We're bidding on a regional hospital group's framework tender: driverless pallet stackers for its central stores, about 100 a year. They can't staff the night shift, and the pallets still have to move. The truck picks up a 1400 kg pallet, load centre at 600 mm, and puts it on a rack beam 2.6 m up. It enters EN 13698 pallets (1200 x 800 mm) from the narrow end, where the openings are 100 mm high. It should travel at 1 m/s or better and have the forks at the beam within 25 s. Floors are level sealed concrete, indoors. Parked, with the forks down, it has to pass doors 2.5 m high and 1 m wide and be no longer than 2.4 m. With its battery it may weigh 1600 kg, because of the goods lift. When the system is down, one person must be able to walk it away.

Some things are already there. Their 24 V battery packs are 767 mm long, 205 mm wide, 600 mm high and weigh 330 kg; they get swapped from the side without a hoist. Installed motor power is capped at 4.8 kW. Their charging docks press two contact shoes down from above, 100 A, 95 mm apart, meeting the truck 2185 mm over the floor, give or take 15 mm. The tender asks for EN ISO 3691-4, and wants wheels and worn mast parts that the hospital's own fitters can change.

Tenders go on price, so parts and labour should stay under 35,000 euros a truck. We're a steel fabrication shop with a small machine shop. Our lathe takes a metre between centres, and there's no money for hard moulds at this volume.

# The design

**1. What the load asks for**

The pallet weighs 13.7 kN, 600 mm ahead of the fork heel. Truck and pallet together are 1370 + 1400 = 2770 kg. The worst cases are the full load at full height for the mast, a standing turn for the steering, and a laden stop for the brake.

**2. Legs under the forks, not a counterweight**

A counterbalanced truck 2.4 m long has 1250 mm left behind its 1150 mm forks. With the front axle 100 mm behind the heel and the mass centred in the body, it needs 1400 × 700 / 525 = 1870 kg just to balance. The limit is 1600 kg. So two wheeled legs reach under the forks, with their wheel pairs centred at x = 720 mm, and the load centre stays inside the wheelbase.

Legs and forks must share a 100 mm opening. Each fork is an inverted channel of 6 mm plate that drops over its leg. The 85 mm wheels rise into a window in it, and the lowered fork stands at 86 mm. The forks measure 560 mm outside and 200 mm between.

Each leg is a solid 120 x 50 mm S355 bar. Even if all 2770 kg stood on the legs, the root would see 13.6 kN × 788 mm / 50,000 mm³ = 214 MPa. Two 20 mm keel plates lead that moment into floor and front wall. Four wheels of 700 kg each cover the same extreme case.

**3. A two-stage mast that fits a 2.5 m door**

In a single-stage mast the upper carriage roller, 358 mm above the forks, would need rails to 2.96 m. So an inner mast rises 1422 mm and two leaf chains double that to 2844 mm at the forks.

One central cylinder would stand where the rear safety scanner has to go. Two therefore stand outside the rails. With carriage and inner mast estimated at 105 and 178 kg, they lift (2 × 1505 + 178) × 9.81 = 31.3 kN. Plungers of 35 mm need 16.3 MPa; 32 mm would need 19.4, at the edge of the pump's 20 MPa. Each chain carries 7.4 kN against 44.5 kN.

The rollers stand 330 mm apart. From the pallet each takes 13.7 × 700 / 330 / 2 = 14.5 kN, and with the carriage's own weight about 14.9, which presses the track with about 700 MPa against 750 usually allowed for S355. Rolled mast sections would be the specialist's answer. Plain 100 x 45 mm channel, sawn and welded back to back, suits the price and our saw.

**4. Forks that turn their moment round a corner**

Each fork has two 20 mm L-shaped webs, doubled by 8 mm plates at the heel. They pass through the carriage plate and rise behind it beside a 30 mm stay. The estimate at the 25 mm heel radius is 135 MPa, with a peak of 180, still to be tested. Fork arms are proved at three times their load, though, and 3 × 135 = 405 MPa is past the 345 MPa at which 20 mm S355 yields. So webs and heel plates are of S690 steel, which costs more and needs a proven welding procedure. The stay is too: half a fork's moment at that triple load, 3 × 6.87 kN × 630 mm / 2 = 6.5 kN·m, would twist its 80 x 30 mm to 345 MPa if it took it alone, and S355 yields in shear at 199, S690 at 398. Where the webs end, the channel sees 3 × 6.87 kN × 150 mm / 9400 mm³ = 329 MPa, just under the 355 of 6 mm S355.

**5. A motor that stands still above a wheel that steers**

If the traction motor turned with the wheel, its power cables would flex at every turn. So it stands upright on a fixed plate, on the steering axis, and only the gear case with the wheel swivels below.

- Traction: 7.8 N·m through 63/17 × 60/12 = 18.5 gives about 137 N·m after losses, or 1190 N at the 230 mm wheel. Rolling at 2 % takes 540 N. At 1850 rpm the truck does 1.2 m/s.
- Brake: 16 N·m × 18.5 / 0.115 m = 2.6 kN, which stops the laden truck in about 0.8 m if the tyre grips. With half of the rear's 1100 kg on the castor, that needs a friction of 0.48; it has to be measured on sealed concrete before the scanners' fields are set.
- Steering: with 1100 kg on the tyre, a standing turn takes about 0.6 × 10.8 kN × 17.5 mm = 113 N·m. The gearmotor and ring gear give 175 N·m.

The drive plate is screwed down on ledges, because welding would warp the faced seats of bearing and motors. A castor steadies the other side. It is unsprung, and shims set it so that the drive wheel bears first.

**6. A battery that sets the chassis width**

The 767 mm pack lies across the truck between 8 mm side panels, 800 mm outside. Lengthwise it would have to stand beside the drive, where castor and power pack go, with its 330 kg all on one side. It rolls out through a side window on four rollers, once the lid is off, its plugs are pulled and one latch is unscrewed.

**7. Seeing, charging and walking it by hand**

A lidar on top navigates. Safety scanners look out from the nose and between the mast feet. Two copper strips on a plastic plate meet the dock's shoes at 2186 mm, and a dock sensor must see the charger before the strips go live. The tiller steers by wire; a gas spring raises it, and upright it brakes the truck.

Forks first with the forks down, the truck is blind: the carriage hides the rear scanner, whose window ends 139 mm over the floor. A pallet hangs 100 mm below the fork tops, so 239 mm would just clear the view. For longer runs that way the control lifts the forks to 300 mm, which leaves 61 mm for sag. Take the pallet's centre 1 m above the forks, and the truck's about 250 mm behind the heel and 0.6 m up. A stop at 2.6 kN / 2770 kg = 0.94 m/s² then tips with 0.94 × (1400 × 1.3 + 1370 × 0.6) = 2.5 kN·m about the load wheels, against 9.81 × (1400 × 0.12 + 1370 × 0.97) = 14.7 kN·m that hold the truck down.

**8. How it is made at 100 a year**

- Chassis, carriage, mast plates and tower: laser-cut or sawn steel, bent where needed, welded, then powder coated.
- Hood, lid, caps and corner covers: vacuum-formed ABS. The brief leaves no money for injection moulds. Forming asks for draft and generous radii.
- Gear case: sand-cast ductile iron, drafted 1.5°, machined from two sides.
- Gears: hobbed; the bevel set is bought.
- Plungers: bought chromed rod, 1550 mm long. That is too long for the lathe, so the lead-in is ground.
- Tiller head, grips and foot covers: printed in ASA.
- Bought: motors, brake, power pack, bearings, wheels, chains, controllers, sensors.

**9. Cables and hoses**

Battery, controllers and motors sit close together, so the cables between them stay short. The tower's trunks climb inside one of its posts and cross the bay above the battery window. The fork sensors' lead runs over a 96 mm pulley on the mast head and follows the chains. Hoses run low through the walls to a burst valve at each cylinder.

**10. Order of assembly and service**

1. Weld and coat the frame; screw in the drive plate; fit load wheels, castor and drive controller.
2. Raise the drive unit from below; fit motors and brake from above.
3. Fit power pack, steering controller and tiller bearing.
4. Bolt on the outer mast; lower inner mast and carriage into it.
5. Fit cylinders, top rollers, chains and head.
6. Slide in the battery; bolt on the wired tower.
7. Fit hood, tiller and side rails; fill, bleed and calibrate.

For a load wheel, the two pivots of its rocker are unscrewed and drawn out, the pair of wheels is lifted out of the leg, and two spring pins free the axle. With the head off, the top rollers lift out on screwed plates, and carriage and inner mast can be hoisted out.

**11. Check against the brief**

The release waits for every point left open below, and first for two: the S690 welds need their proven procedure, and driving forks first with lifted forks needs its test.

- 1400 kg at 600 mm: calculated, with the fork heels in S690; to be tested, above all fork heels, track wear and stability at full height.
- Beam at 2.6 m: met, forks reach 2930 mm and the pallet's underside 2830.
- Pallet entry: met, 86 mm in a 100 mm opening, and 180 mm forks in 227 mm gaps.
- 25 s: about 19 s at the pump's 8 l/min, up to the 2.7 m where a pallet clears the beam; to be tested laden.
- 1 m/s: met tiller first, 1.2 m/s; missed forks first with the forks down, 0.3 m/s. For longer runs that way the control lifts the forks, and any pallet hanging on them, to 300 mm, out of the rear scanner's view; the view, stops and curves with a pallet up there are to be tested.
- Doors: met, 2246 mm to the lidar's top and 880 mm over the stop buttons, against 2500 and 1000.
- Length: met, 2162 mm with the tiller upright, against 2400.
- Mass: met, 1370 kg with the battery, against 1600.
- Battery and side swap: met, 205 x 600 mm through a 211 x 649 mm window.
- 4.8 kW: met with nothing spare, 1.5 + 3.0 + 0.3.
- Dock: met, 2186 mm where 2170 to 2200 is allowed, 95 mm apart, with 35 mm² leads for the 100 A.
- Walked by one person: met, by the tiller, as long as the battery has charge and the truck's own safety controller works. Otherwise the spring brake stays on: it needs a hand release, which isn't in the model yet.
- EN ISO 3691-4: to be tested.
- Wheels and mast parts changed by fitters: wheels met in layout; mast rollers to be tested, since they are pressed on and need a puller, and most of them a hoist over the mast; the hospital must say whether its fitters have both.
- 35,000 euros: not costed; parts and hours have to be added up before the bid. Plain channel, formed covers and in-house cylinders serve it.

Trade-offs, some of them still open:

- The unhardened tracks run close to their limit; if they wear in the test, the channels need a harder steel.
- The lowered carriage hides the rear scanner, so forks-first travel is then held to 0.3 m/s. That can still crush someone, so the control lets the truck drive blind only on the last stretch to a pallet, in zones marked on its map. The hospital would have to secure these zones as EN ISO 3691-4 asks, and to live with the slow approach. Its answer isn't in yet; if it is no, the truck needs a safety sensor that sees past the carriage.
- The leg cheeks clear the floor by only 10 mm, so we must ask how high the step at the goods lift's sill can be.
- An unsprung castor wants the level floor that the brief promises.
- The raised mast needs 3.43 m of headroom.

design.py (build123d, millimetres) builds the pieces and their assembly, and ends with product, the parts list, where each made piece names the folder of its shop programs. Its other words: bodies: what moves as one, the first standing still; joins: how the copies of a body hold; joints: a tree, each at 0 in the pose drawn; stops: copies that meet at the end of a range; loops: pins that close a linkage; couples: gears, screws, belts and cables; rolls: how it runs on the floor; cables: drawn only; order: each copy with the way it comes from, and how far; show: about six seconds of the product at work; along: threaded on before the wire is fixed; carries: the load of its use; yearly: how many are made in a year; spec: the ratings, loads, sizes and flows of such a product; drives: what moves each axis; tools: tool points with their payload. Part 1 of 7:

FILE: design.py
"""Autonomous pallet stacker, 1400 kg. x runs from the fork heel to the fork tips, z up from the floor."""
import functools
import math
from bisect import bisect

from build123d import *


SIDES = (-1, 1)
PITCH = {3: 0.5, 4: 0.7, 5: 0.8, 6: 1, 8: 1.25, 10: 1.5, 12: 1.75, 16: 2, 20: 2.5}  # ISO 261 coarse
CLEAR = {3: 3.4, 4: 4.5, 5: 5.5, 6: 6.6, 8: 9, 10: 11, 12: 13.5, 16: 17.5}  # ISO 273 medium
PRESS, RUN, KEYWAY_R = 0.04, 0.08, 0.5  # fits come off the shaft
PIN_HOLE = {8: 7.97, 12: 11.97, 16: 15.97}  # reamed tight for ISO 8734 pins
SEAT = 0.006  # a bearing seat's interference on the radius: k5 and N7
BUSH_HOLE, WASHER_T = 22, 1.6  # cable bushes; ISO 7089 M6
CENTRE_HOLE = 3  # DIN 332, 60 degrees
PANEL_HOLE = 22.5  # IEC 60947-5-1 push buttons

# Lift
FORK_LIFT, FORK_LOW, LIFT = 2844, 86, 497  # LIFT: the inner mast as drawn; the forks stand at twice that
STROKE, FORK_Z = FORK_LIFT / 2, FORK_LOW + 2 * LIFT

# Chassis
HALF_W, GROUND, DECK = 400, 30, 860
PANEL_T, PANEL_X = 8, (-550, -134)
INSIDE = HALF_W - PANEL_T
WINDOW_X, WINDOW_Z = (-464, -253), (155, 804)
WALL_T, FRONT_WALL, REAR_WALL, FLOOR_T, DECK_T = 10, -474, -198, 15, 15
CHEEK_Y, CHEEK_T = 385, 8
NOSE_X, NOSE_FLAT, NOSE_R, CORNER_R, SKIRT_T = -877, 90, 600, 170, 6
NOSE_TURN = math.degrees(math.asin((HALF_W - CORNER_R - NOSE_FLAT) / (NOSE_R - CORNER_R)))
CORNER_AT = (NOSE_X + NOSE_R - (NOSE_R - CORNER_R) * math.cos(math.radians(NOSE_TURN)), HALF_W - CORNER_R)
SKIRT_END = math.degrees(math.asin((CHEEK_Y - CORNER_AT[1]) / CORNER_R))
SKIRT_Z, NOSE_Z, SKIRT_DIP, NOSE_PLATE_T, JACK_HOLE = 276, 345, 215, 12, (50, 90, 25)
SKIRT_LEAN = 4
DRIVE_PLATE_T, SEAT_DEPTH = 20, 0.8  # its seats are faced so deep
SLEW_SEAT_Z, DRIVE_TOP = NOSE_Z + SEAT_DEPTH, NOSE_Z + DRIVE_PLATE_T - SEAT_DEPTH
CASTOR_AT, CASTOR_D, CASTOR_H, CASTOR_TRAIL, CASTOR_SEAT_T = (-630, 265), 140, 190, 35, 20
CASTOR_PLATE, CASTOR_SHIM = (135, 110), 2
CASTOR_HOLES = [(CASTOR_AT[0] + a * 52.5, CASTOR_AT[1] + b * 40) for a in SIDES for b in SIDES]  # EN 12532 plate, 105 x 80
BATTERY_X, BATTERY_HALF, BATTERY_Z = (-461, -256), 383.5, (165, 765)
BATTERY_ROLLER_D, BATTERY_ROLLERS = 40, (-320, -110, 110, 320)
ROLLER_Z = BATTERY_Z[0] - BATTERY_ROLLER_D / 2
LATCH_T, LATCH_W, LATCH_LAP, LATCH_SCREW, CLIP_SCREW = 8, 80, 20, (-443, 103), (-155, 711)
KEEPER_Y, KEEPER_LAP, KEEPER_PLAY = 300, 30, 3
BATTERY_BUTTON, BATTERY_PLUG = (-287, 674), (108, 70, 33)
DATA_PLUG, DATA_PLUG_AT = (40, 30, 24), (-380, 165)
WINDOW_COVER_Z, WINDOW_COVER_LIP, WINDOW_COVER_SCREWS = 707, 24, [(x, 376) for x in (-440, -267)]  # its lip and screws
HOSE_Z, HOSE_WAY, LOW_WAY, TEE_AT = 100, (170, 85), (-60, 85), (-390, 170)  # ways through the walls (y, z)
BATTERY_WAY, FOOT_WAY = (105, 795), (-172, 83)
TOWER_WAY, TOWER_WAY_W = (-352, WINDOW_Z[1] + 8), 40  # the trunks cross the bay over the window's lintel, clear of the battery's plugs as it is drawn out
KEEL_Y, KEEL_T, KEEL_TOP, KEEL_WAY, SLOT_PLAY = 210, 20, 150, (-300, 82), 0.3

# Legs and load wheels
TRACK = 380
LEG_W, LEG_Z, LEG_X, LEG_TIP, CROSS_W = 120, (22, 72), (-68, 620), 837, 120
LEG_CHEEK_T, LEG_NOSE_X, LEG_NOSE_Z = 15, 812, (36, 76)
LEG_BEVEL = 23  # double bevel at the root, filled by the weld
LOAD_D, LOAD_W, LOAD_GAP, PIVOT_X = 85, 60, 88, 720
ROCKER_T, ROCKER_Y, AXLE_D, PIVOT_D, PIVOT_SPIGOT, PIVOT_HEAD = 12, 32.5, 20, 22, 1.5, 2.5
ROCKER_H, AXLE_PIN, AXLE_PIN_L, AXLE_PLAY = 42, 5, 40, 0.02

# Covers
HOOD_T, HOOD_BACK, HOOD_FOOT = 4, -570, SKIRT_Z + 2
HOOD_ROWS = [  # y; height of the crease over the nose, rise of the shelf behind it; x of the wall at its foot, middle and top; height of the deck
    (0, 352, 62, -708, -710, -695, 928), (70, 352, 64, -716, -716, -698, 928), (150, 356, 78, -751, -739, -708, 928),
    (230, 362, 88, -762, -756, -713, 928), (300, 372, 92, -762, -754, -708, 928), (345, 384, 92, -758, -744, -689, 925),  # the wall's foot clears the tiller, swung right round and down
    (385, 400, 90, -746, -716, -646, 905), (420, 414, 88, -718, -680, -600, 876)]
DASH_AT, DASH_TILT, DASH_SIZE, DASH_T = (-689, 802), 7, (520, 130), 3
DASH_SCREWS = [(s * 235, 40) for s in SIDES]
DASH_KEY, DASH_SOCKET, DASH_DISPLAY = (100, 0), (185, 0), (-150, 0)
DASH_RIM, DASH_SCOOP = 12, (72, 50, 80)  # scoops: width at the foot and top, height
DECK_SCREW, SHELF_SCREW, DECK_STOP, BUFFER_H = (-610, 318), (-815, 150), (-608, -244), 15
CORNER_X, CORNER_Z, CORNER_SWEEP, COVER_T = (-750, -570), (98, 906), 1850, 3
TRIM_GAP = 0.1  # under a trimmed edge
CORNER_SCREWS = [(-613, 182), (-613, 737)]
LID_X, LID_HALF, LID_POST = (-548, -216), 298, 65
LID_SCREWS = [(x, s * 245) for x in (-495, -262) for s in SIDES]
CAP_TOP, CAP_SLOPE, CAP_SCREW, CAP_POST = 904, 4, (-472, 352), 35
SIDE_RAIL_T, SIDE_RAIL_X, SIDE_RAIL_Z, OVERALL_HALF = 5, (-737, -78), (25, 96), 430
SIDE_RAIL_SCREWS = [(-642, 60), (-150, 60)]
FOOT_BOXES = {"front": (-737, -679, 25, 155), "rear": (-133, -78, 25, 113)}  # x, x, z, z
FOOT_BOX_T, FOOT_SENSOR_Z = 3, (45, 63)
GUARD_X, GUARD_HALF, GUARD_T, GUARD_R, GUARD_Z, GUARD_SLOT = -1012, 88, 4, 60, (64, 256, 331), (107, 146)
GUARD_BACK_T, GUARD_SCREW_Y, GUARD_TIE_Z = 8, 66, (85, 300)
SCANNER_Z, SCANNER_SCREWS, SCANNER_WAY = 215, (-36.5, 36.5), (0, 262)

# Drive unit, about the steering axis
DRIVE_AT, WHEEL_D, WHEEL_W, WHEEL_PCD = (-650, -200), 230, 70, 80
AXLE_Z = WHEEL_D / 2
SPUR_M, SPUR_TEETH, SPUR_Z = 2, (17, 63), (262, 282)
LAY_Y = SPUR_M * sum(SPUR_TEETH) / 2
BEVEL_M, BEVEL_TEETH, BEVEL_FACE = 2.25, (12, 60), 20
CASE_R, CASE_Y, CASE_FLANGE_Z, CASE_FLANGE_R, CASE_DRAFT = 86, (40, 112), (240, 293), 128, 1.5
CROWN_ROOM, CROWN_FLOOR, SPUR_ROOM, SPUR_FLOOR, COVER_PCD, COVER_SHIM, COVER_HUB = 142, 62, 136, 252, 157, 0.5, 32
TAPER_BORE, TAPER_OD, TAPER_T, CUP_T, TAPER_Y = 40, 68, 19, 14.5, (49, 127)  # 32008 X; the backs of its cups
WHEEL_SEAL, SHAFT_FILLETS, CAP_D, COVER_ROOM, BEVEL_SHIM = (48, 62), (1, 4), 50, (60, 25), 0.5  # fillets at the cone, as large as its corner allows, and at the flange
LAY_BEARING_Z, RETAINER_SCREW, LAY_SEAT, CUP_SEAT = (190, 238), 33, 47 - 2 * SEAT, TAPER_OD - PRESS
CASE_SCREW_R, CASE_SCREWS, CASE_DOWELS = 116, (0, 30, 150, 180, 240, 300), (210, 330)
STEER_M, STEER_TEETH, STEER_Z = 3, (17, 106), (293, 315)
SPUR_BACKLASH, STEER_BACKLASH = 0.1, 0.15
STEER_SPAN, STEER_ANGLE = STEER_M * sum(STEER_TEETH) / 2, 18 * 360 / STEER_TEETH[1]
SLEW = dict(bore=115, od=240, width=28, pitch=178, inner=139, outer=217)  # bolted crossed roller bearing
MOTOR_D, MOTOR_H, MOTOR_PILOT, MOTOR_PCD, BRAKE_H, BRAKE_PCD = 170, 225, 100, 186, 57.4, 112
STEER_PILOT, STEER_PCD, ZERO_R, ZERO_ANGLE, ZERO_GAP = 60, 100, 140, -20, 1.5
STEER_LOCK, STEER_STOP_D, STEER_STOP_L, CAM_W, CAM_DEPTH = 93, 16, 55, 16.5, 8  # the controller steers to 90 degrees, the stop is 3 beyond
STEER_STOP_ANGLE = ZERO_ANGLE - STEER_LOCK - math.degrees(CAM_W / 2 / ZERO_R)
SLEW_SEAT_D, MOTOR_SEAT_D, STEER_SEAT_D, RING_SCREW_DEPTH = 166, 212, 118, 9
LEDGE, LEDGE_PITCH, LEDGE_Y, LEDGE_PLAY, NOSE_SCREWS = (238, 30, 20), 190, -30, 0.5, [(-675, s * 28) for s in SIDES]  # where the drive plate is screwed down
SLEW_COLLAR, CENTRING_BORE, CENTRING_L, PILOT_PLAY = (10, 4), 80, 10, 0.03  # collar: wall and height; seats H7, spigots g6
SEAL_BORE, SEAL_OD, SEAL_W, LAY_PRESS, LAY_KEY_L, CROWN_HUB_D = 40, 52, 7, 0.025, 18, 62
CROWN_KEY, CROWN_KEY_DEPTH = (12, 8, 36), 5  # DIN 6885
DRAIN_R, FILLER_Y, FILLER_Z, BREATHER_R, PLUG_SEAT_D = 62, 157, 270, 140, 16  # M10 x 1
PACK_AT, PACK_BLOCK_Z, PACK_SCREWS = (-560, 250), (540, 610), [(250 + s * 41, 575) for s in SIDES]
PACK_TIES = [(a * 50, b * 45) for a in SIDES for b in SIDES]
TANK_SPIGOT, TANK_NECK_D, TANK_NECK_H, TANK_BAND = 96, 104, 20, 12
CONTROLS = {"Drive controller": (-215, 745, 200, 170, 85), "Steering controller": (-20, 720, 110, 150, 50), "Main contactor": (95, 560, 70, 90, 60), "Fuse holder": (95, 680, 50, 110, 40),
            "Sensor distributor": (40, 230, 50, 150, 30)}  # y, z, width, height, depth

# Tiller
SWIVEL_X, HINGE_X, HINGE_Z, TILLER_DROP = -805, -817, 392, 80
FOOT_D, FOOT_Z, SPINDLE_PCD, SWIVEL_STOP_R, SWIVEL_STOP_D = 104, (347, 357), 100, 33, 16
SPINDLE_BEARING, NECK_BEARING, SPINDLE_BEARING_Z, SPINDLE_SHOULDER_D = (25, 52, 15), (30, 62, 16), (216, 316), 36  # 6205 below, 6206 above
SPINDLE_D, SPINDLE_HOUSING_D = SPINDLE_BEARING[0], (68, 78)
HINGE_D, HINGE_BUSH, ROOT_R, ROOT_T, ROOT_TONGUE = 20, (23, 10), 29, 10, 40
CLEVIS_T, CLEVIS_R, CLEVIS_LOBE, CLEVIS_FOOT, CLEVIS_PLAY = 12, 26, 11.5, 20, 0.5
HINGE_STOP_D, HINGE_STOP_L, SPRING_R = 12, 80, 23  # the stop pin is also the gas spring's foot
SPRING_L, SPRING_FREE, SPRING_STROKE, SPRING_EYE_W, SPRING_TILT = 195, 205, 50, 10, 3.5  # upright, and right out; the tiller uses 30 of the stroke and leaves 10 at each end
TILT_SIZE, TILT_EAR, TILT_SHAFT, TILT_FLAT = (28, 12), (19, 4), 6, 2  # the tilt sensor: body, place and thickness of its ears, shaft with a flat
ROOT_BORE = 19.874  # a 25/32 inch reamer, 0.03 over
ARM_X, ARM_SECTION, ARM_WALL, ARM_Z, ARM_BEND, ARM_END = -828, (40, 60), 3, (428, 850), (20, 150), 75
HEAD_X, HEAD_HALF, GRIP_Z, GRIP_D, POD_TOP, POD_HALF = -764, 176, 1148, 34, 1112, 36
GRIP_SEAM, TENON, TENON_Z, GRIP_SCREW_Y = 63, (24, 28, 44), 1017, 36
GRIP_BAR_D, GRIP_BAR_HALF = 14, 110
BUTTERFLY_W, FOOT_COVER_SCREW = 28, (28, 33)

# Mast; heights of the inner mast are those when it is down
RAIL_W, RAIL_H, RAIL_T = 100, 45, 12
OUTER_X, OUTER_Y, OUTER_Z, OUTER_TOP = -118, 344, (LEG_Z[1], 1812), 1906
ROLLER_D, ROLLER_W, RACE_W, ROLLER_GAP, TOP_ROLLER_Z, LOW_ROLLER_Z = 75.5, 31, 25, 35, 1866, 114  # ROLLER_GAP: from a stub's foot to the web that it faces
STUB_D, STUB_SHOULDER, STUB_SHOULDER_D, STUB_SPIGOT, FOOT_SPIGOT = 30, 5.5, 42, 8, (16, 5)
ROLLER_PLATE_X, ROLLER_TAIL_Z = (OUTER_X - 38, OUTER_X + 62), 1695  # its top edge; its tail runs down the outer rail's front
STUB_PLATE_T, STUB_PLATE_H, TOP_SPIGOT_D, TOP_SPIGOT_BEVEL = 8, 76, 38, 4
STUB_SCREWS = [(x, TOP_ROLLER_Z + s * 24) for x in (ROLLER_PLATE_X[0] + 10, ROLLER_PLATE_X[1] - 12) for s in SIDES]  # both sides of the plunger
PAD_PLAY, PAD_SHIM, PAD_BOSS, PAD_WEAR = 0.25, 0.5, 3.5, 1.5
INNER_X, INNER_Y, INNER_Z, TRACK_Z = -100, OUTER_Y - 2 * RAIL_T - ROLLER_GAP, (88, 1906), 170
OUTER_BACK, INNER_BACK = OUTER_X - RAIL_W / 2, INNER_X - RAIL_W / 2
TIE, TIE_Z, MAST_BOLT_Y = (20, 80), (230, 780), 240
TOP_TIE, TOP_TIE_Z, GUARD_BAR_Z = (40, 60), 1730, 905
INNER_TIE, INNER_TIE_Z, HEAD_LUG = (15, 100), (290, 1500), (50, 40, 80)
HEAD_SCREW_Y, HEAD_SCREW_DOWN = 257, (18, 62)
HEAD_T, HEAD_X_SPAN, HEAD_BAY = 25, (-220, -88), (-198, 165)  # the bay for the cable pulley: its back and half width
HEAD_RIB, HEAD_RIB_HALF, HEAD_RIB_END = (20, 80), (285, 345), 20  # full depth as far as the inner rails, then tapered
RIB_FACE = HEAD_X_SPAN[0] + HEAD_RIB[0]
CHAIN_Y, PULLEY_PITCH, PULLEY_W, PULLEY_Z, PULLEY_PIN, LUG_T = 195, 78, 30, 1858, 25, 10
CHAIN_D, CHAIN_W, CHAIN_PIN, CHAIN_SLOT, CHAIN_SLOT_PITCH = 11, 21, 4.45, 3.4, 6.35  # ISO 4347 LL0866: plate height, width over the rivets, pin; slots for its three pairs of inner plates
CHAIN_REAR = OUTER_BACK - TOP_TIE[0] / 2
PULLEY_X, CHAIN_FRONT = CHAIN_REAR + PULLEY_PITCH / 2, CHAIN_REAR + PULLEY_PITCH
ANCHOR_D, ANCHOR_HEAD, ANCHOR_STUD, ANCHOR_PIN_Z, ANCHOR_SLOT_Z, ANCHOR_HOLE = 30, 26, 130, 20, 14, 4.5
ANCHOR_RISE = (26, 66)  # on the mast and on the carriage, where the nuts take up 40 of chain stretch
CABLE_PULLEY, CABLE_PULLEY_D = (-146, -155, 1958), 96
CYLINDER_Y, BARREL_D, BARREL_WALL, PLUNGER_D, COLLAR_D, COLLAR_Z, BASE_H = 372, 50, 5, 35, 56, (1761, 1813), 50
GLAND_M, GLAND_THREAD, COLLAR_LAND, COLLAR_BORE = 52, 15, 14, 42  # M52 x 1.5, whose crests the O-ring clears; the piston runs clear of the collar's bore
LEAD_IN, LEAD_IN_ANGLE = 3, 20  # for the seals
PLUNGER_LEAD = 0.5  # a side, 0.15 more than the seal's lip stands in; too long for the lathe, the rod is ground there
PORT_SEAT_D, PORT_SEAT_DEPTH, PORT_THREAD, PORT_SEAL_T = 22, 3, 14, 1.5  # ISO 9974 port M12 x 1.5
PISTON_L, PISTON_BOSS, PISTON_SPIGOT, PLUNGER_THREAD = 40, 3, (18, 5), (34, 24)  # the threads at its foot and top
STRAP_T, STRAP_W, STRAP_Z, STRAP_SCREW_X = 3, 36, 1794, 43
CYLINDER_GUARD_X, CYLINDER_GUARD_Z, CYLINDER_GUARD_T = (-130, -79), (115, 737), 3
SCREEN_T, SCREEN_HALF, SCREEN_Z, SCREEN_SCREW_Y = 4, 324, (885, 1755), 120
DRAW_WIRE_Y, LANE_TILT, LANE_T = 280, 18, 3

# Carriage and forks; heights from the top of the forks
FORK_L, FORK_W, FORK_T, FORK_R, FORK_H, FORK_ROOT_H, FORK_TAPER, FORK_TIP_H = 1150, 180, 6, 8, 55, 68, 960, 28
FORK_WINDOW, WEB_T, WEB_L, WEB_UP, TIP_R, TIP_T = ((590, 820), 100), 20, 450, 75, 42, 4
FORK_SEAM, FORK_RISE, HEEL_R = (195, 240), (125, 315), 25  # the channel's sides begin at the slanted seam; the underside rises to the blade's depth
TIP_LAP = 840  # the tip's rim runs back inside the channel to here
PLATE_T, PLATE_HALF, PLATE_TOP, BACKREST_HALF, BACKREST_TOP, BACKREST_SET = 15, 390, 240, 335, 430, 3
CARRIAGE_ROLLER_Z, CARRIAGE_CHEEK_T, ANCHOR_BAR, ANCHOR_BAR_Z = (28, 358), 15, (40, 30), 180
CARRIAGE_CHEEK_Y, SLING_HOLE = INNER_Y - RAIL_T - ROLLER_GAP, (-41, 265, 16)
STAY_X, STAY_Z = (-PLATE_T - 30, -PLATE_T), (-FORK_T - 2, 72)
HEEL_PLATE_T, HEEL_BLOCK_W = 8, 40
TIP_SENSOR_X, PALLET_SENSOR_Z, JUNCTION_AT = (1098, 1118), 40, (-35, 100)
TIP_LEAD_WAY = [(1020, 0), (880, 72), (520, 72), (470, 59), (-54, 59)]  # x, and inboard of the fork's middle: the tip sensor's lead passes beside the leg's cheek, then between the webs

# Tower
TOWER_Y, TOWER_T, POST_Y, POST_Z = 398, 3, 305, (906, 1622)
POST_FOOT_X, POST_TOP_X, GUSSET, RIB_Z, POST_PLATE_T = (-450, -268), (-440, -300), (210, 1525, 1603), 1490, 10
POST_LEAN = math.degrees(math.atan2(POST_FOOT_X[1] - POST_TOP_X[1], POST_Z[1] - POST_Z[0]))
POST_BOLTS, POST_WAYS = [(-422, 352), (-295, 352)], [(-378, 352), (-340, 352)]
POST_COVER_X, RIB_WAYS = (-410, -330), [(x, 340) for x, _ in POST_WAYS]
STOP_AT, CLIP_AT, RESET_AT, TIE_SCREW_Z = (-363, 1449), (-360, 1205), (-350, 1535), (1335, 1706)
HOUSING_X, HOUSING_TOP, HOUSING_PLATE_T, ROOF_T = (-448, -300), 1970, 4, 6
FACE_X, FACE_CREASE, FACE_FOOT, FACE_T, FACE_SCREWS = -546, 1876, (-465, 1626), 2, [(-470, y) for y in (-330, -110, 110, 330)]
TOUCH_SIZE, TOUCH_BODY, TOUCH_DOWN = (286, 196), (244, 164, 38), 112
RAIL_Z, DIN_STUDS = 1850, (-335, -112, 121, 335)  # EN 60715 top-hat rail
MODULES = {"Converter": (-280, 45, 120, 110), "Safety controller": (-185, 110, 96, 115), "Computer": (5, 200, 140, 75), "Network switch": (160, 45, 110, 90), "Wireless client": (225, 45, 100, 90)}  # y, width, height, depth
BOARD_AT, BOARD_SIZE, BOARD_POST = (20, 1705), (120, 80), 10
BOARD_TERMINALS = (-40, -22, -4, 17, 39)
BOARD_HOLES = [(a * (BOARD_SIZE[0] / 2 - 5), b * (BOARD_SIZE[1] / 2 - 5)) for a in SIDES for b in SIDES]
SPOT_AT, BUZZER_AT, MAST_WAY = (-375, 135), (-400, 0), (-165, 1665)
SPOT_WAYS = [(SPOT_AT[0] + s * 50, s * SPOT_AT[1]) for s in SIDES]
LIDAR_X, PEDESTAL_TOP, PEDESTAL_HALF, PEDESTAL_W = -375, 2098, 62, 110
LIDAR_BUFFERS, LIDAR_SCREWS, LIDAR_PLUGS = [(-40, 0), (40, -40), (40, 40)], [(0, s * 35) for s in SIDES], (-20, 0, 20)
ARM_Y, CHARGE_X, CHARGE_Z, CHARGE_PLATE_X = (128, 377), (-702, -318), (2146, 2172), -718
CHARGE_RAIL_X, CHARGE_RAIL_Y, CHARGE_WAYS = (-700, -390), (205, 300), [(x, 285) for x, _ in POST_WAYS]
SLEEVE_D, SLEEVE_COLLAR, SLEEVE_PLAY, LUG_PALM, LOCK_WASHER_T = 16, (22, 8), 0.2, 2.4, 2
CHARGE_PLATE_T, CHARGE_RAIL_T, ARM_HOLE = 8, 6, (-678, 2155)
CHARGE_FOOT_SCREWS = [(x, y) for x in (-425, -335) for y in (165, 340)]
CHARGE_PLATE_SCREWS = [(x, y) for x in (-660, -345) for y in (158, 347)]
DOCK_AT, DOCK_SIZE, DOCK_WAY = (-521, 2153), (50, 14, 12), (-410, 235)
DOCK_SCREWS = [(DOCK_AT[0] + s * 18, DOCK_AT[1]) for s in SIDES]
ANTENNA_AT, ANTENNA_D, ANTENNA_H, ANTENNA_STUD = (-360, -275), (62, 57), 87, 20


LOW = (Align.CENTER, Align.CENTER, Align.MIN)
HIGH = (Align.CENTER, Align.CENTER, Align.MAX)


def mid(pair):
    return (pair[0] + pair[1]) / 2


def polar(r, angle, at=(0, 0)):
    return at[0] + r * math.cos(math.radians(angle)), at[1] + r * math.sin(math.radians(angle))


def facing(at, way):
    """A place whose z points along way."""
    return Plane(origin=at, z_dir=way).location


def outline(*corners):
    """A face through corners (u, v) or (u, v, radius)."""
    with BuildSketch() as sketch:
        with BuildLine():
            Polyline(*[c[:2] for c in corners], close=True)
        make_face()
        for c in corners:
            if len(c) > 2 and c[2]:
                fillet(sketch.vertices().sort_by_distance((c[0], c[1], 0))[0], c[2])
    face = sketch.sketch.face()
    return face if face.normal_at().Z > 0 else -face


def oblong(u, v, radius=0):
    """A rectangle from u[0] to u[1] and v[0] to v[1]."""
    return outline((u[0], v[0], radius), (u[1], v[0], radius), (u[1], v[1], radius), (u[0], v[1], radius))


def block(x, y, z):
    return Solid.make_box(abs(x[1] - x[0]), abs(y[1] - y[0]), abs(z[1] - z[0]), Plane(origin=(min(x), min(y), min(z))))


def rod(d, at, way, length):
    return Solid.make_cylinder(d / 2, length, Plane(origin=at, z_dir=way))


def folded(points, t, r):
    """The section of a sheet whose middle runs through points; r: the inside radius of its bends."""
    with BuildSketch() as sketch:
        with BuildLine():
            FilletPolyline(*points, radius=r + t / 2)
        trace(line_width=t)
    face = sketch.sketch.clean().face()
    return face if face.normal_at().Z > 0 else -face


def centred(z):
    """The half section of a centre hole in the end face at z."""
    return [(CENTRE_HOLE / 2, z), (0, z - math.copysign(CENTRE_HOLE / 2 / math.tan(math.radians(30)), z))]


def revolved(profile, chamfers=()):
    """A body of revolution about z from its half section (r, z); chamfers: (r, z, size) at its corners."""
    with BuildPart() as part:
        with BuildSketch(Plane.XZ) as section:
            with BuildLine():
                Polyline(*profile, close=True)
            make_face()
            for r, z, size in chamfers:
                chamfer(section.vertices().sort_by_distance((r, z, 0))[0], size)
        revolve(axis=Axis.Z)
    return part.part


@functools.cache
def tapped(d, depth):
    """A blind thread down from z = 0, with its tap drill's run-out and point."""
    core, floor = (d - PITCH[d]) / 2, -depth - 2 * PITCH[d]
    return revolved([(0, 0), (d / 2, 0), (d / 2, -depth), (core, -depth), (core, floor), (0, floor - 0.6 * core)])


@functools.cache
def sunk(d, depth):
    """A clearance hole down from z = 0, countersunk for ISO 10642."""
    r, head = CLEAR[d] / 2, 1.12 * d
    return revolved([(0, 0), (head, 0), (r, r - head), (r, -depth), (0, -depth)])


def holes(d, points):
    """Round holes in the sketch at hand."""
    with Locations(*points):
        Circle(d / 2, mode=Mode.SUBTRACT)


def cut(shape, places=(Location(),)):
    """Takes shape out of the part at hand, at each place."""
    add([place * shape for place in places], mode=Mode.SUBTRACT)


def ring_of(diameter, count, start=0, at=(0, 0)):
    return [polar(diameter / 2, start + 360 * k / count, at) for k in range(count)]


def level(points, z, up=1):
    return [facing((x, y, z), (0, 0, up)) for x, y in points]


def ring(bore, od, z0, z1, edge=0):
    r, big = bore / 2, od / 2
    return revolved([(r, z0), (big, z0), (big, z1), (r, z1)], [(big, z, edge) for z in (z0, z1)] if edge else ())


def gear_outline(module, teeth, backlash):
    """Involute teeth of 20 degrees, one of them on +x."""
    pitch = module * teeth / 2
    base, root, tip = pitch * math.cos(math.radians(20)), pitch - 1.25 * module, pitch + module
    involute = lambda r: math.tan(math.acos(min(base / r, 1))) - math.acos(min(base / r, 1))
    half = lambda r: math.degrees((math.pi * module / 2 - backlash) / (2 * pitch) + involute(pitch) - involute(r))
    start = max(base, root)
    radii = [start + (tip - start) * k for k in (0, 0.15, 0.4, 0.7, 1)]
    edges = []
    for k in range(teeth):
        at, on = 360 * k / teeth, 360 * (k + 1) / teeth
        up, down = [polar(r, at - half(r)) for r in radii], [polar(r, at + half(r)) for r in radii[::-1]]
        edges += [Edge.make_spline([Vector(p) for p in up]), Edge.make_three_point_arc(up[-1], polar(tip, at), down[0]), Edge.make_spline([Vector(p) for p in down]),
                  Edge.make_three_point_arc(polar(root, at + half(start)), polar(root, (at + on) / 2), polar(root, on - half(start)))]
        if base > root:
            edges += [Edge.make_line(polar(root, at - half(start)), up[0]), Edge.make_line(down[-1], polar(root, at + half(start)))]
    return Face(Wire(edges))


def keyway(bore, width, depth):
    """DIN 6885 hub keyway, toward +x."""
    return oblong((0, bore / 2 + depth), (-width / 2, width / 2), KEYWAY_R)


def key_seat(shaft, width, depth, length, z):
    """DIN 6885 form A seat in a shaft along z, on its +x side."""
    with BuildPart() as seat:
        with BuildSketch(Plane.YZ.offset(shaft / 2 - depth)):
            with Locations((0, z)):
                SlotOverall(length, width, rotation=90)
        extrude(amount=depth + 1)
    return seat.part


def smooth(rows, y):
    """The row at y, on a smooth curve through the rows, which are mirrored about y = 0."""
    rows, y = [(-rows[1][0], *rows[1][1:]), *rows], abs(y)
    k = min(bisect([r[0] for r in rows], y), len(rows) - 1) - 1
    a, b, c, d = rows[k - 1], rows[k], rows[k + 1], rows[min(k + 2, len(rows) - 1)]
    h = c[0] - b[0]
    t = (y - b[0]) / h
    return [(1 + 2 * t) * (1 - t) ** 2 * q + t * (1 - t) ** 2 * h * (r - p) / (c[0] - a[0]) + t * t * (3 - 2 * t) * r + t * t * (t - 1) * h * (s - q) / (d[0] - b[0])
            for p, q, r, s in list(zip(a, b, c, d))[1:]]


# ---------------------------------------------------------------- chassis
def control_screws(name):
    y, z, width, height, _ = CONTROLS[name]
    corners = [(a, b) for a in SIDES for b in SIDES] if width > 100 else [(-1, -1), (1, 1)]
    return [(y + a * (width / 2 - 8), z + b * (height / 2 - 8)) for a, b in corners]


def make_side_panel():
    with BuildPart() as panel:
        with BuildSketch(Plane.XZ):
            add(oblong(PANEL_X, (GROUND, DECK), 3))
            add(outline((WINDOW_X[0], WINDOW_Z[0], 6), (WINDOW_X[1], WINDOW_Z[0], 6), (WINDOW_X[1], WINDOW_Z[1], 20), (WINDOW_X[0], WINDOW_Z[1], 20)), mode=Mode.SUBTRACT)
            holes(CLEAR[8], [LATCH_SCREW])
            holes(CLEAR[6], [CLIP_SCREW])
            holes(6, SIDE_RAIL_SCREWS[1:])
            holes(12, [FOOT_WAY])
        extrude(amount=PANEL_T / 2, both=True)
    return panel.part


def make_front_wall():
    with BuildPart() as wall:
        with BuildSketch(Plane.YZ):
            add(oblong((-INSIDE, INSIDE), (GROUND, DECK - DECK_T)))
            holes(6, [p for name in CONTROLS for p in control_screws(name)])
            holes(CLEAR[8], [(y, ROLLER_Z) for y in BATTERY_ROLLERS])
            holes(40, [HOSE_WAY, LOW_WAY])
            add(oblong([TOWER_WAY[0] + s * TOWER_WAY_W / 2 for s in SIDES], (TOWER_WAY[1] - 12, DECK + 10), 8), mode=Mode.SUBTRACT)
            with Locations(BATTERY_WAY):
                SlotOverall(90, 44, mode=Mode.SUBTRACT)
        extrude(amount=WALL_T)
        cut(sunk(10, WALL_T), [facing((WALL_T, y, z), (1, 0, 0)) for y, z in PACK_SCREWS])
    return wall.part


def keel_slots(low):
    half = KEEL_T / 2 + SLOT_PLAY
    return [oblong((s * KEEL_Y - half, s * KEEL_Y + half), (low, KEEL_TOP + SLOT_PLAY)) for s in SIDES]


def make_keel():
    """Takes a leg's moment from the cross member through the rear wall into the floor and the front wall."""
    front, floor, tip, hose = FRONT_WALL + WALL_T, GROUND + FLOOR_T, LEG_X[0] - 8, TEE_AT[0] + 32
    with BuildPart() as keel:
        with BuildSketch(Plane.XZ):
            add(outline((front, floor), (REAR_WALL, floor), (REAR_WALL, LEG_Z[1]), (tip, LEG_Z[1]), (tip, LEG_Z[1] + 14), (REAR_WALL + 2 * WALL_T, KEEL_TOP, 20), (front, KEEL_TOP)))
            add(oblong((hose - 14, hose + 14), (0, 78), 12), mode=Mode.SUBTRACT)
            holes(KEEL_T + 2, [KEEL_WAY])
        extrude(amount=KEEL_T / 2, both=True)
    return keel.part


def make_rear_wall():
    with BuildPart() as wall:
        with BuildSketch(Plane.YZ):
            add(oblong((-INSIDE, INSIDE), (GROUND, DECK - DECK_T)))
            holes(CLEAR[16], [(s * MAST_BOLT_Y, z) for s in SIDES for z in TIE_Z])
            holes(12, [(y, SCANNER_Z) for y in SCANNER_SCREWS])
            holes(24, [(LOW_WAY[0], HOSE_Z)])
            add(keel_slots(LEG_Z[1] - SLOT_PLAY), mode=Mode.SUBTRACT)
            for s in SIDES:
                add(outline((s * HALF_W, LEG_Z[1] + 2), (s * 352, LEG_Z[1] + 2, 8), (s * 352, HOSE_Z + 16, 8), (s * HALF_W, HOSE_Z + 16)), mode=Mode.SUBTRACT)
        extrude(amount=WALL_T)
    return wall.part


def make_floor_plate():
    with BuildPart() as floor:
        with BuildSketch():
            add(oblong((FRONT_WALL + WALL_T, REAR_WALL), (-INSIDE, INSIDE)))
            holes(8, [TEE_AT])
        extrude(amount=FLOOR_T)
    return floor.part


def make_roller_rail():
    with BuildPart() as rail:
        with BuildSketch(Plane.YZ):
            add(oblong((-345, 345), (GROUND + FLOOR_T, BATTERY_Z[0] + 30), 4))
            holes(CLEAR[8], [(y, ROLLER_Z) for y in BATTERY_ROLLERS])
            holes(40, [(LOW_WAY[0], HOSE_Z - 5)])
            add(keel_slots(0), mode=Mode.SUBTRACT)
        extrude(amount=WALL_T)
    return rail.part


def make_deck_plate():
    with BuildPart() as deck:
        with BuildSketch():
            add(oblong((PANEL_X[0] + 2, REAR_WALL + 22), (-INSIDE, INSIDE), 4))
            add(oblong((-450, -222), (-215, 215), 25), mode=Mode.SUBTRACT)
            holes(12, [(x, s * y) for x, y in POST_BOLTS for s in SIDES])
            holes(25, [(x, s * y) for x, y in POST_WAYS for s in SIDES])
            holes(6, LID_SCREWS + WINDOW_COVER_SCREWS + [(CAP_SCREW[0], s * CAP_SCREW[1]) for s in SIDES])
        extrude(amount=DECK_T)
    return deck.part


def tuck(z):
    """How far the skirt has leaned in at height z."""
    return max(NOSE_Z - z, 0) * math.tan(math.radians(SKIRT_LEAN))


def make_cheek_plate():
    front = polar(CORNER_R - SKIRT_T, 180 - SKIRT_END, CORNER_AT)[0] + 0.35
    with BuildPart() as cheek:
        with BuildSketch(Plane.XZ):
            add(outline((front + tuck(GROUND), GROUND), (FRONT_WALL, GROUND), (FRONT_WALL, 750), (CORNER_X[1] - 6, 750, 8), (CORNER_X[1] - 6, 886, 8), (-622, 886, 8),
                        (-688, 680, 100), (-716, 500, 100), (-720, SKIRT_Z - 4, 10), (front + tuck(SKIRT_Z - 4), SKIRT_Z - 4, 5)))
            holes(6, [*CORNER_SCREWS, SIDE_RAIL_SCREWS[0]])
            holes(20, [(mid(FOOT_BOXES["front"]), mid(FOOT_SENSOR_Z))])
        extrude(amount=CHEEK_T / 2, both=True)
    return cheek.part


def skirt_edge(y):
    """Height of the skirt's top edge, which falls from the tiller's platform."""
    return SKIRT_Z + (NOSE_Z - SKIRT_Z) * min(max((SKIRT_DIP - abs(y)) / (SKIRT_DIP - NOSE_FLAT), 0), 1) ** 2


SKIRT = Pos(NOSE_X, 0, NOSE_Z) * Rot(0, -SKIRT_LEAN, 0) * Pos(-NOSE_X, 0, -NOSE_Z)
NOSE_AT = (NOSE_X + NOSE_R, NOSE_FLAT)
GUARD_SCREWS = [(s * GUARD_SCREW_Y, z) for s in SIDES for z in GUARD_TIE_Z]


def skirt_trim():
    """What lies over the top edge of the leaning skirt; the cut stays square to the sheet."""
    lean, sections = math.radians(SKIRT_LEAN), []
    for centre, r, turns in ((NOSE_AT, NOSE_R, (0, 2, 4, 6, 8, 10, 12, 14, 16, 18)), (CORNER_AT, CORNER_R, (23, 30, 37, 44, 51, 58, 65, 72))):
        for turn in turns:
            x, y = polar(r - SKIRT_T / 2, 180 - turn, centre)
            z = NOSE_Z + (skirt_edge(y) - NOSE_Z - (x - NOSE_X - SKIRT_T / 2) * math.sin(lean)) / math.cos(lean)
            sections.append(Wire.make_polygon([(*polar(r + u, 180 - turn, centre), v) for u, v in ((10, z), (-16, z), (-16, 400), (10, 400))]))
    return Solid.make_loft(sections)


def make_skirt():
    arc = lambda r, a, b, at: [polar(r, 180 - t, at) for t in (a, (a + b) / 2, b)]
    foot = NOSE_Z - (NOSE_Z - GROUND) / math.cos(math.radians(SKIRT_LEAN))
    with BuildPart() as skirt:
        with BuildSketch():
            with BuildLine():
                for t in (0, SKIRT_T):
                    Line((NOSE_X + t, 0), (NOSE_X + t, NOSE_FLAT))
                    ThreePointArc(*arc(NOSE_R - t, 0, NOSE_TURN, NOSE_AT))
                    ThreePointArc(*arc(CORNER_R - t, NOSE_TURN, SKIRT_END, CORNER_AT))
                Line((NOSE_X, 0), (NOSE_X + SKIRT_T, 0))
                Line(*[polar(CORNER_R - t, 180 - SKIRT_END, CORNER_AT) for t in (0, SKIRT_T)])
            make_face()
        extrude(amount=NOSE_Z, dir=(0, 0, 1))
        split(bisect_by=Plane.XY.offset(foot))
        cut(skirt_trim())
        turn, z, d = JACK_HOLE
        mouths = [Plane(origin=(*polar(r, 180 - turn, CORNER_AT), z), x_dir=(0, 0, 1), z_dir=(*polar(1, 180 - turn), 0)) * Edge.make_ellipse(d / 2, d / 2 * r / (CORNER_R + 6)) for r in (CORNER_R - 12, CORNER_R + 3)]
        cut(Solid.make_loft([Wire([mouth]) for mouth in mouths]))
        mirror(about=Plane.XZ)
        for d, points in ((CLEAR[8], GUARD_SCREWS), (BUSH_HOLE, [SCANNER_WAY])):
            cut(rod(d, (NOSE_X - 1, 0, 0), (1, 0, 0), SKIRT_T + 2), [Pos(0, y, z) for y, z in points])
    return skirt.part


def make_nose_plate():
    half = [(NOSE_X + SKIRT_T + 0.9, NOSE_FLAT), (-845, NOSE_FLAT + 5, 8), (-835, 168, 10), (-795, 168, 10), (-750, 78, 20), (-657, 48, 10)]
    with BuildPart() as plate:
        with BuildSketch():
            add(outline(*half, *[(c[0], -c[1], *c[2:]) for c in half[::-1]]))
            holes(SPINDLE_SHOULDER_D + 2, [(SWIVEL_X, 0)])
            holes(6, ring_of(SPINDLE_PCD, 4, 45, (SWIVEL_X, 0)) + [(SHELF_SCREW[0], s * SHELF_SCREW[1]) for s in SIDES])
            holes(10, NOSE_SCREWS)
            with BuildLine(mode=Mode.PRIVATE) as track:
                CenterArc((SWIVEL_X, 0), SWIVEL_STOP_R, -90, 180)
            SlotArc(track.line.edge(), SWIVEL_STOP_D + 0.4, mode=Mode.SUBTRACT)
        extrude(amount=NOSE_PLATE_T)
    return plate.part


STEER_AT = polar(STEER_SPAN, STEER_ANGLE, DRIVE_AT)
PILOTS, MOTOR_SEATS = [(DRIVE_AT, MOTOR_PILOT), (STEER_AT, STEER_PILOT + 0.2)], [(DRIVE_AT, MOTOR_SEAT_D), (STEER_AT, STEER_SEAT_D)]
ZERO_AT, ZERO_Z, STEER_STOP_AT = polar(ZERO_R, ZERO_ANGLE, DRIVE_AT), STEER_Z[1] + ZERO_GAP, polar(ZERO_R, STEER_STOP_ANGLE, DRIVE_AT)


LEDGES = [Pos(FRONT_WALL - LEDGE[0] / 2, s * (CHEEK_Y - CHEEK_T - LEDGE[1] / 2), NOSE_Z) for s in SIDES] + [Pos(FRONT_WALL - LEDGE[1] / 2, LEDGE_Y, NOSE_Z) * Rot(0, 0, 90)]
DRIVE_SCREWS = [tuple((ledge * Pos(s * LEDGE_PITCH / 2)).position)[:2] for ledge in LEDGES for s in SIDES] + NOSE_SCREWS


def make_drive_ledge():
    """The three ledges and the nose plate are welded on a flat jig, with fillets below, so that the drive plate is screwed down on one plane."""
    with BuildPart() as ledge:
        Box(*LEDGE, align=HIGH)
        cut(rod(10, (0, 0, 0), (0, 0, -1), LEDGE[2]), [Pos(s * LEDGE_PITCH / 2) for s in SIDES])
    return ledge.part


def drive_plate_blank():
    side = CHEEK_Y - CHEEK_T - LEDGE_PLAY
    half = [(FRONT_WALL - LEDGE_PLAY, side), (FRONT_WALL - LEDGE[0], side), (-754, 310, 30), (-754, 175, 30), (-695, 95, 30)]
    with BuildPart() as plate:
        with BuildSketch():
            add(outline(*half, *[(c[0], -c[1], *c[2:]) for c in half[::-1]]))
            for centre, bore in PILOTS:
                holes(bore, [centre])
            holes(8, ring_of(MOTOR_PCD, 4, 45, DRIVE_AT) + ring_of(STEER_PCD, 4, 45, STEER_AT))
            holes(12, [ZERO_AT])
            holes(PIN_HOLE[STEER_STOP_D], [STEER_STOP_AT])
            holes(CLEAR[10], DRIVE_SCREWS)
            with Locations((-560, 110)):
                RectangleRounded(110, 90, 20, mode=Mode.SUBTRACT)
        extrude(amount=DRIVE_PLATE_T)
    return plate.part


def make_drive_plate():
    """Screwed in, not welded, so that the faced seats of slewing bearing and motors stay flat."""
    with BuildPart() as plate:
        add(drive_plate_blank())
        cut(rod(SLEW_SEAT_D, (*DRIVE_AT, 0), (0, 0, 1), SEAT_DEPTH))
        for centre, seat in MOTOR_SEATS:
            cut(rod(seat, (*centre, DRIVE_PLATE_T), (0, 0, -1), SEAT_DEPTH))
        with Locations(*level(ring_of(SLEW["inner"], 12, 0, DRIVE_AT), DRIVE_PLATE_T - SEAT_DEPTH)):
            CounterBoreHole(CLEAR[8] / 2, 7.5, RING_SCREW_DEPTH)
    return plate.part


def make_castor_seat():
    with BuildPart() as seat:
        with BuildSketch():
            add(outline((FRONT_WALL, CASTOR_AT[1] - 62), (FRONT_WALL, CHEEK_Y - CHEEK_T), (CASTOR_AT[0] - 75, CHEEK_Y - CHEEK_T), (CASTOR_AT[0] - 75, CASTOR_AT[1] - 62, 20)))
            holes(10, CASTOR_HOLES)
        extrude(amount=CASTOR_SEAT_T)
    return seat.part


def make_castor_shim():
    """Its thickness is chosen so that the drive wheel bears first, and again as the tyre wears."""
    with BuildPart() as shim:
        with BuildSketch():
            RectangleRounded(*CASTOR_PLATE, 5)
            holes(CLEAR[10], [(x - CASTOR_AT[0], y - CASTOR_AT[1]) for x, y in CASTOR_HOLES])
        extrude(amount=CASTOR_SHIM)
    return shim.part


def make_hood_tab():
    with BuildPart() as tab:
        with BuildSketch():
            add(outline((-18, -16, 8), (18, -16, 8), (18, CHEEK_Y - CHEEK_T - DECK_SCREW[1]), (-18, CHEEK_Y - CHEEK_T - DECK_SCREW[1])))
            holes(6, [(0, 0)])
        extrude(amount=-CHEEK_T)
    return tab.part


def make_battery_latch():
    """Stands in the corner of floor and front wall, so that it can't turn on its screw, and bears on the window's sill."""
    (x, z), front, top = LATCH_SCREW, FRONT_WALL + WALL_T + SLOT_PLAY, BATTERY_Z[0] + LATCH_LAP
    with BuildPart() as latch:
        with BuildSketch(Plane.XZ):
            add(oblong((front - x, front + LATCH_W - x), (GROUND + FLOOR_T - z, top - z), 8))
            holes(8, [(0, 0)])
        extrude(amount=LATCH_T / 2, both=True)
    return latch.part


def make_battery_keeper():
    """Between rear wall and deck, it hooks over the battery's top edge: the battery can neither hop nor rock."""
    back, over, deck = BATTERY_X[1] + KEEPER_PLAY, BATTERY_Z[1] + KEEPER_PLAY, DECK - DECK_T
    with BuildPart() as keeper:
        with BuildSketch(Plane.XZ):
            add(outline((REAR_WALL, deck), (BATTERY_X[1] - KEEPER_LAP, deck), (BATTERY_X[1] - KEEPER_LAP, over, 5), (back, over), (back, over - 60, 10), (REAR_WALL, over - 110)))
        extrude(amount=WALL_T / 2, both=True)
    return keeper.part


def make_window_cover():
    """Hangs from the deck and shuts the top of the far window, in front of the charge plug."""
    y, z = INSIDE - COVER_T / 2, DECK - DECK_T - COVER_T / 2
    with BuildPart() as cover:
        with BuildSketch(Plane.YZ.offset(WINDOW_X[0] + 0.5)):
            add(folded([(y, WINDOW_COVER_Z), (y, z), (INSIDE - WINDOW_COVER_LIP, z)], COVER_T, COVER_T))
        extrude(amount=WINDOW_X[1] - WINDOW_X[0] + 9)
        cut(rod(CLEAR[6], (0, 0, z - COVER_T), (0, 0, 1), 2 * COVER_T), [Pos(*p) for p in WINDOW_COVER_SCREWS])
    return cover.part


# ---------------------------------------------------------------- legs
def make_cross_member():
    with BuildPart() as bar:
        Box(CROSS_W, 2 * INSIDE, LEG_Z[1] - LEG_Z[0], align=HIGH)
        cut(revolved([(0, 0), (10.25, 0), (10.25, -14), (0, -20.2)]), level([(OUTER_X - LEG_X[0] + CROSS_W / 2, s * (CYLINDER_Y)) for s in SIDES], 0))
    return bar.part


def make_leg():
    with BuildPart() as leg:
        Box(LEG_X[1] - LEG_X[0], LEG_W, LEG_Z[1] - LEG_Z[0])
        chamfer(leg.faces().sort_by(Axis.X)[0].edges().filter_by(Axis.Y), LEG_BEVEL)
    return leg.part


def make_leg_cheek():
    z, x = LOAD_D / 2, PIVOT_X
    with BuildPart() as cheek:
        with BuildSketch(Plane.XZ):
            add(outline((LEG_X[1] - x, LEG_Z[0] - z), (-78, LEG_Z[0] - z, 20), (-40, 10 - z, 40), (35, 10 - z, 40), (LEG_NOSE_X - x, LEG_NOSE_Z[0] - z),
                        (LEG_NOSE_X - x, LEG_NOSE_Z[1] - z), (-70, LEG_NOSE_Z[1] - z, 60), (LEG_X[1] - x, LEG_Z[1] - z)))
            holes(PIVOT_D + 3, [(0, 0)])
        extrude(amount=LEG_CHEEK_T / 2, both=True)
    return cheek.part


def make_leg_nose():
    length = LEG_TIP - LEG_NOSE_X
    with BuildPart() as nose:
        with BuildSketch():
            add(outline((-length / 2, -LEG_W / 2), (length / 2, length - LEG_W / 2), (length / 2, LEG_W / 2 - length), (-length / 2, LEG_W / 2)))
        extrude(amount=(LEG_NOSE_Z[1] - LEG_NOSE_Z[0]) / 2, both=True)
    return nose.part


def make_rocker():
    with BuildPart() as rocker:
        with BuildSketch(Plane.XZ):
            SlotCenterToCenter(LOAD_GAP, ROCKER_H)
            holes(AXLE_D, [(s * LOAD_GAP / 2, 0) for s in SIDES])
            holes(10, [(0, 0)])
        extrude(amount=ROCKER_T / 2, both=True)
        cut(rod(PIVOT_D, (0, -ROCKER_T / 2, 0), (0, 1, 0), PIVOT_SPIGOT))
        cut(rod(AXLE_PIN, (0, 0, -ROCKER_H / 2), (0, 0, 1), ROCKER_H), [Pos(s * LOAD_GAP / 2, 0) for s in SIDES])
    return rocker.part

def make_wheel_axle():
    """Slides through rockers and wheel (g6); two spring pins keep it."""
    r, half = (AXLE_D - AXLE_PLAY) / 2, ROCKER_Y + ROCKER_T
    with BuildPart() as axle:
        add(revolved([(0, -half), (r, -half), (r, half), *centred(half)], [(r, z, 1) for z in (-half, half)]))
        cut(rod(AXLE_PIN, (0, -r, 0), (0, 1, 0), AXLE_D), [Pos(0, 0, s * (half - ROCKER_T / 2)) for s in SIDES])
    return axle.part


PIVOT_Y = ROCKER_Y + ROCKER_T - PIVOT_SPIGOT
PIVOT_L = LEG_W / 2 - PIVOT_Y + 0.3


def make_rocker_pivot():
    r, top = (PIVOT_D - 0.04) / 2, PIVOT_L + PIVOT_HEAD
    with BuildPart() as pivot:
        add(revolved([(0, 0), (r, 0), (r, PIVOT_L), (19, PIVOT_L), (19, top), (0, top)], [(r, 0, 0.3), (19, top, 1)]))
        cut(sunk(10, 30), [Pos(0, 0, top)])
    return pivot.part


# ---------------------------------------------------------------- covers
def nose_x(y):
    """The plan outline of skirt and hood."""
    y = abs(y)
    if y > CHEEK_Y - 10:
        return nose_x(CHEEK_Y - 10) + 1.7 * (y - CHEEK_Y + 10)
    if y > polar(NOSE_R, NOSE_TURN)[1] + NOSE_FLAT:
        return CORNER_AT[0] - math.sqrt(CORNER_R ** 2 - (y - CORNER_AT[1]) ** 2)
    return NOSE_X + NOSE_R - math.sqrt(NOSE_R ** 2 - max(y - NOSE_FLAT, 0) ** 2)


def hood_line(y):
    """The hood's side profile at y: band, crease, shelf, wall, shoulder and deck."""
    crease, rise, foot, middle, top, deck = smooth(HOOD_ROWS, y)
    nose = nose_x(y)
    shelf = foot - nose
    climb = (170 - shelf) ** 2 / 1400  # the shelf steepens as it narrows toward the sides
    frame = [*[(nose + tuck(z), z) for z in (235, 265, crease - 50, crease - 22)], (nose + 0.02 * shelf, crease), (nose + 0.2 * shelf, crease + 0.05 * rise + climb),
             (nose + 0.62 * shelf, crease + 0.08 * rise + 2 * climb), (foot - 0.05 * shelf, crease + 0.2 * rise + 2.8 * climb), (foot, crease + rise + 20),
             (0.6 * foot + 0.4 * middle, 560), (middle, 660), (0.58 * middle + 0.42 * top - 4, 770), (top - 7, deck - 80), (top, deck - 40), (top + 9, deck - 8),
             (top + 42, deck - 5), (max(-545, top + 65), deck), (max(-520, top + 90), deck + 1)]
    knots = [frame[0], *frame, frame[-1]]
    points = [Vector(*[sum(w * p[i] for w, p in zip(weights, knots[k:k + 3])) for i in (0, 1)]) for k in range(len(frame)) for weights in ((0.5, 0.5, 0), (0.125, 0.75, 0.125))]
    return points[2:] + [Vector(*frame[-1])]


@functools.cache
def hood_body(wall):
    """The solid under the hood's skin, or under a skin that lies wall further in; it runs on past all trimmed edges."""
    half = [0, 40, 80, 120, 160, 200, 238, 274, 306, 334, 357, 374, 387, 400]
    sections = []
    for y in [-y for y in half[:0:-1]] + half:
        line, before, after = hood_line(y), hood_line(y - 1), hood_line(y + 1)
        steps = list(range(len(line)))
        points = []
        for k, p in enumerate(line):
            along = ((line[min(k + 1, len(line) - 1)] - p).normalized() if k < len(line) - 1 else Vector()) + ((p - line[k - 1]).normalized() if k else Vector())
            inward = Vector(along.Y, -along.X).normalized()
            q = p + inward * wall * math.hypot(1, inward.dot(after[k] - before[k]) / 2)
            points.append(Vector(q.X, y, q.Y))
        back = Vector(points[-1].X, y, points[0].Z - 25)
        sections.append(Wire([Edge.make_spline(points, parameters=steps), Edge.make_line(points[-1], back), Edge.make_line(back, points[0])]))
    return Solid.make_loft(sections)


def hood_height(x, y, deck=False):
    """Height of the hood's shelf, or its deck, over (x, y)."""
    line = hood_line(y)
    a, b = [(a, b) for a, b in zip(line, line[1:]) if a.X <= x < b.X][-1 if deck else 0]
    return a.Y + (b.Y - a.Y) * (x - a.X) / (b.X - a.X)


def on_deck(x, y):
    slope = (hood_height(x + 5, y, True) - hood_height(x - 5, y, True)) / 10
    return facing((x, y, hood_height(x, y, True)), (-slope, 0, 1))


DASH = Plane(origin=(DASH_AT[0], 0, DASH_AT[1]), x_dir=(0, -1, 0), z_dir=(-math.cos(math.radians(DASH_TILT)), 0, math.sin(math.radians(DASH_TILT))))
DASH_HOLES = [DASH_KEY, DASH_SOCKET, DASH_DISPLAY]
NOTCH = Plane(origin=(NOSE_X, 0, NOSE_Z), x_dir=(0, -1, 0), z_dir=(-1, 0, 1))
HOOD_SCREWS = [(x, s * y, hood_height(x, y, deck)) for (x, y), deck in ((DECK_SCREW, True), (SHELF_SCREW, False)) for s in SIDES]
HOOD_TAB_Z = round(HOOD_SCREWS[0][2] - HOOD_T - 2 * BUFFER_H + 1)


def dash_outline(grow=0):
    w, h = DASH_SIZE[0] / 2, DASH_SIZE[1] / 2
    with BuildSketch() as dash:
        add(outline((-w, h, 22), (-w + 14, -h, 62), (w - 14, -h, 62), (w, h, 22)))
        if grow:
            offset(amount=grow)
    return dash.sketch.face()


@functools.cache
def hood_shape(wall):
    """The hood's body with the dashboard's recess."""
    with BuildPart() as recess:
        extrude(DASH.offset(-wall) * dash_outline(4 + 0.7 * wall), 80, dir=DASH.z_dir, taper=-20)
        fillet(recess.faces().sort_by(Axis(DASH.origin, DASH.z_dir))[0].edges(), 5 + wall)
    body = hood_body(wall)
    with BuildPart() as shape:
        add(body)
        cut(recess.part)
        skin = max(shape.faces(), key=lambda f: f.area if f.center().X < -600 else 0)
        fillet(skin.inner_wires()[0].edges(), 6 - wall)
    return shape.part


def notch_outline():
    """The hood's cut-out round the tiller's platform and foot, seen from high in front."""
    seen = lambda x, y, z: (y, NOTCH.to_local_coords(Vector(x, y, z)).Y)
    flank = [seen(nose_x(y) + tuck(skirt_edge(y)) + HOOD_T, y, skirt_edge(y) + 1) for y in (SKIRT_DIP, 170, 130, NOSE_FLAT + 3)]
    shelf = [seen(x, y, hood_height(x, y)) for x, y in ((-770, NOSE_FLAT + 3), (-722, 45))]
    down = math.copysign(40, flank[0][1] - flank[-1][1])
    half = [(SKIRT_DIP + 30, flank[0][1] + down), (*flank[0], 15), (*flank[1], 100), (*flank[2], 100), (*flank[3], 12), (*shelf[0], 60), (*shelf[1], 60)]
    return outline(*half, *[(-c[0], *c[1:]) for c in half[::-1]])
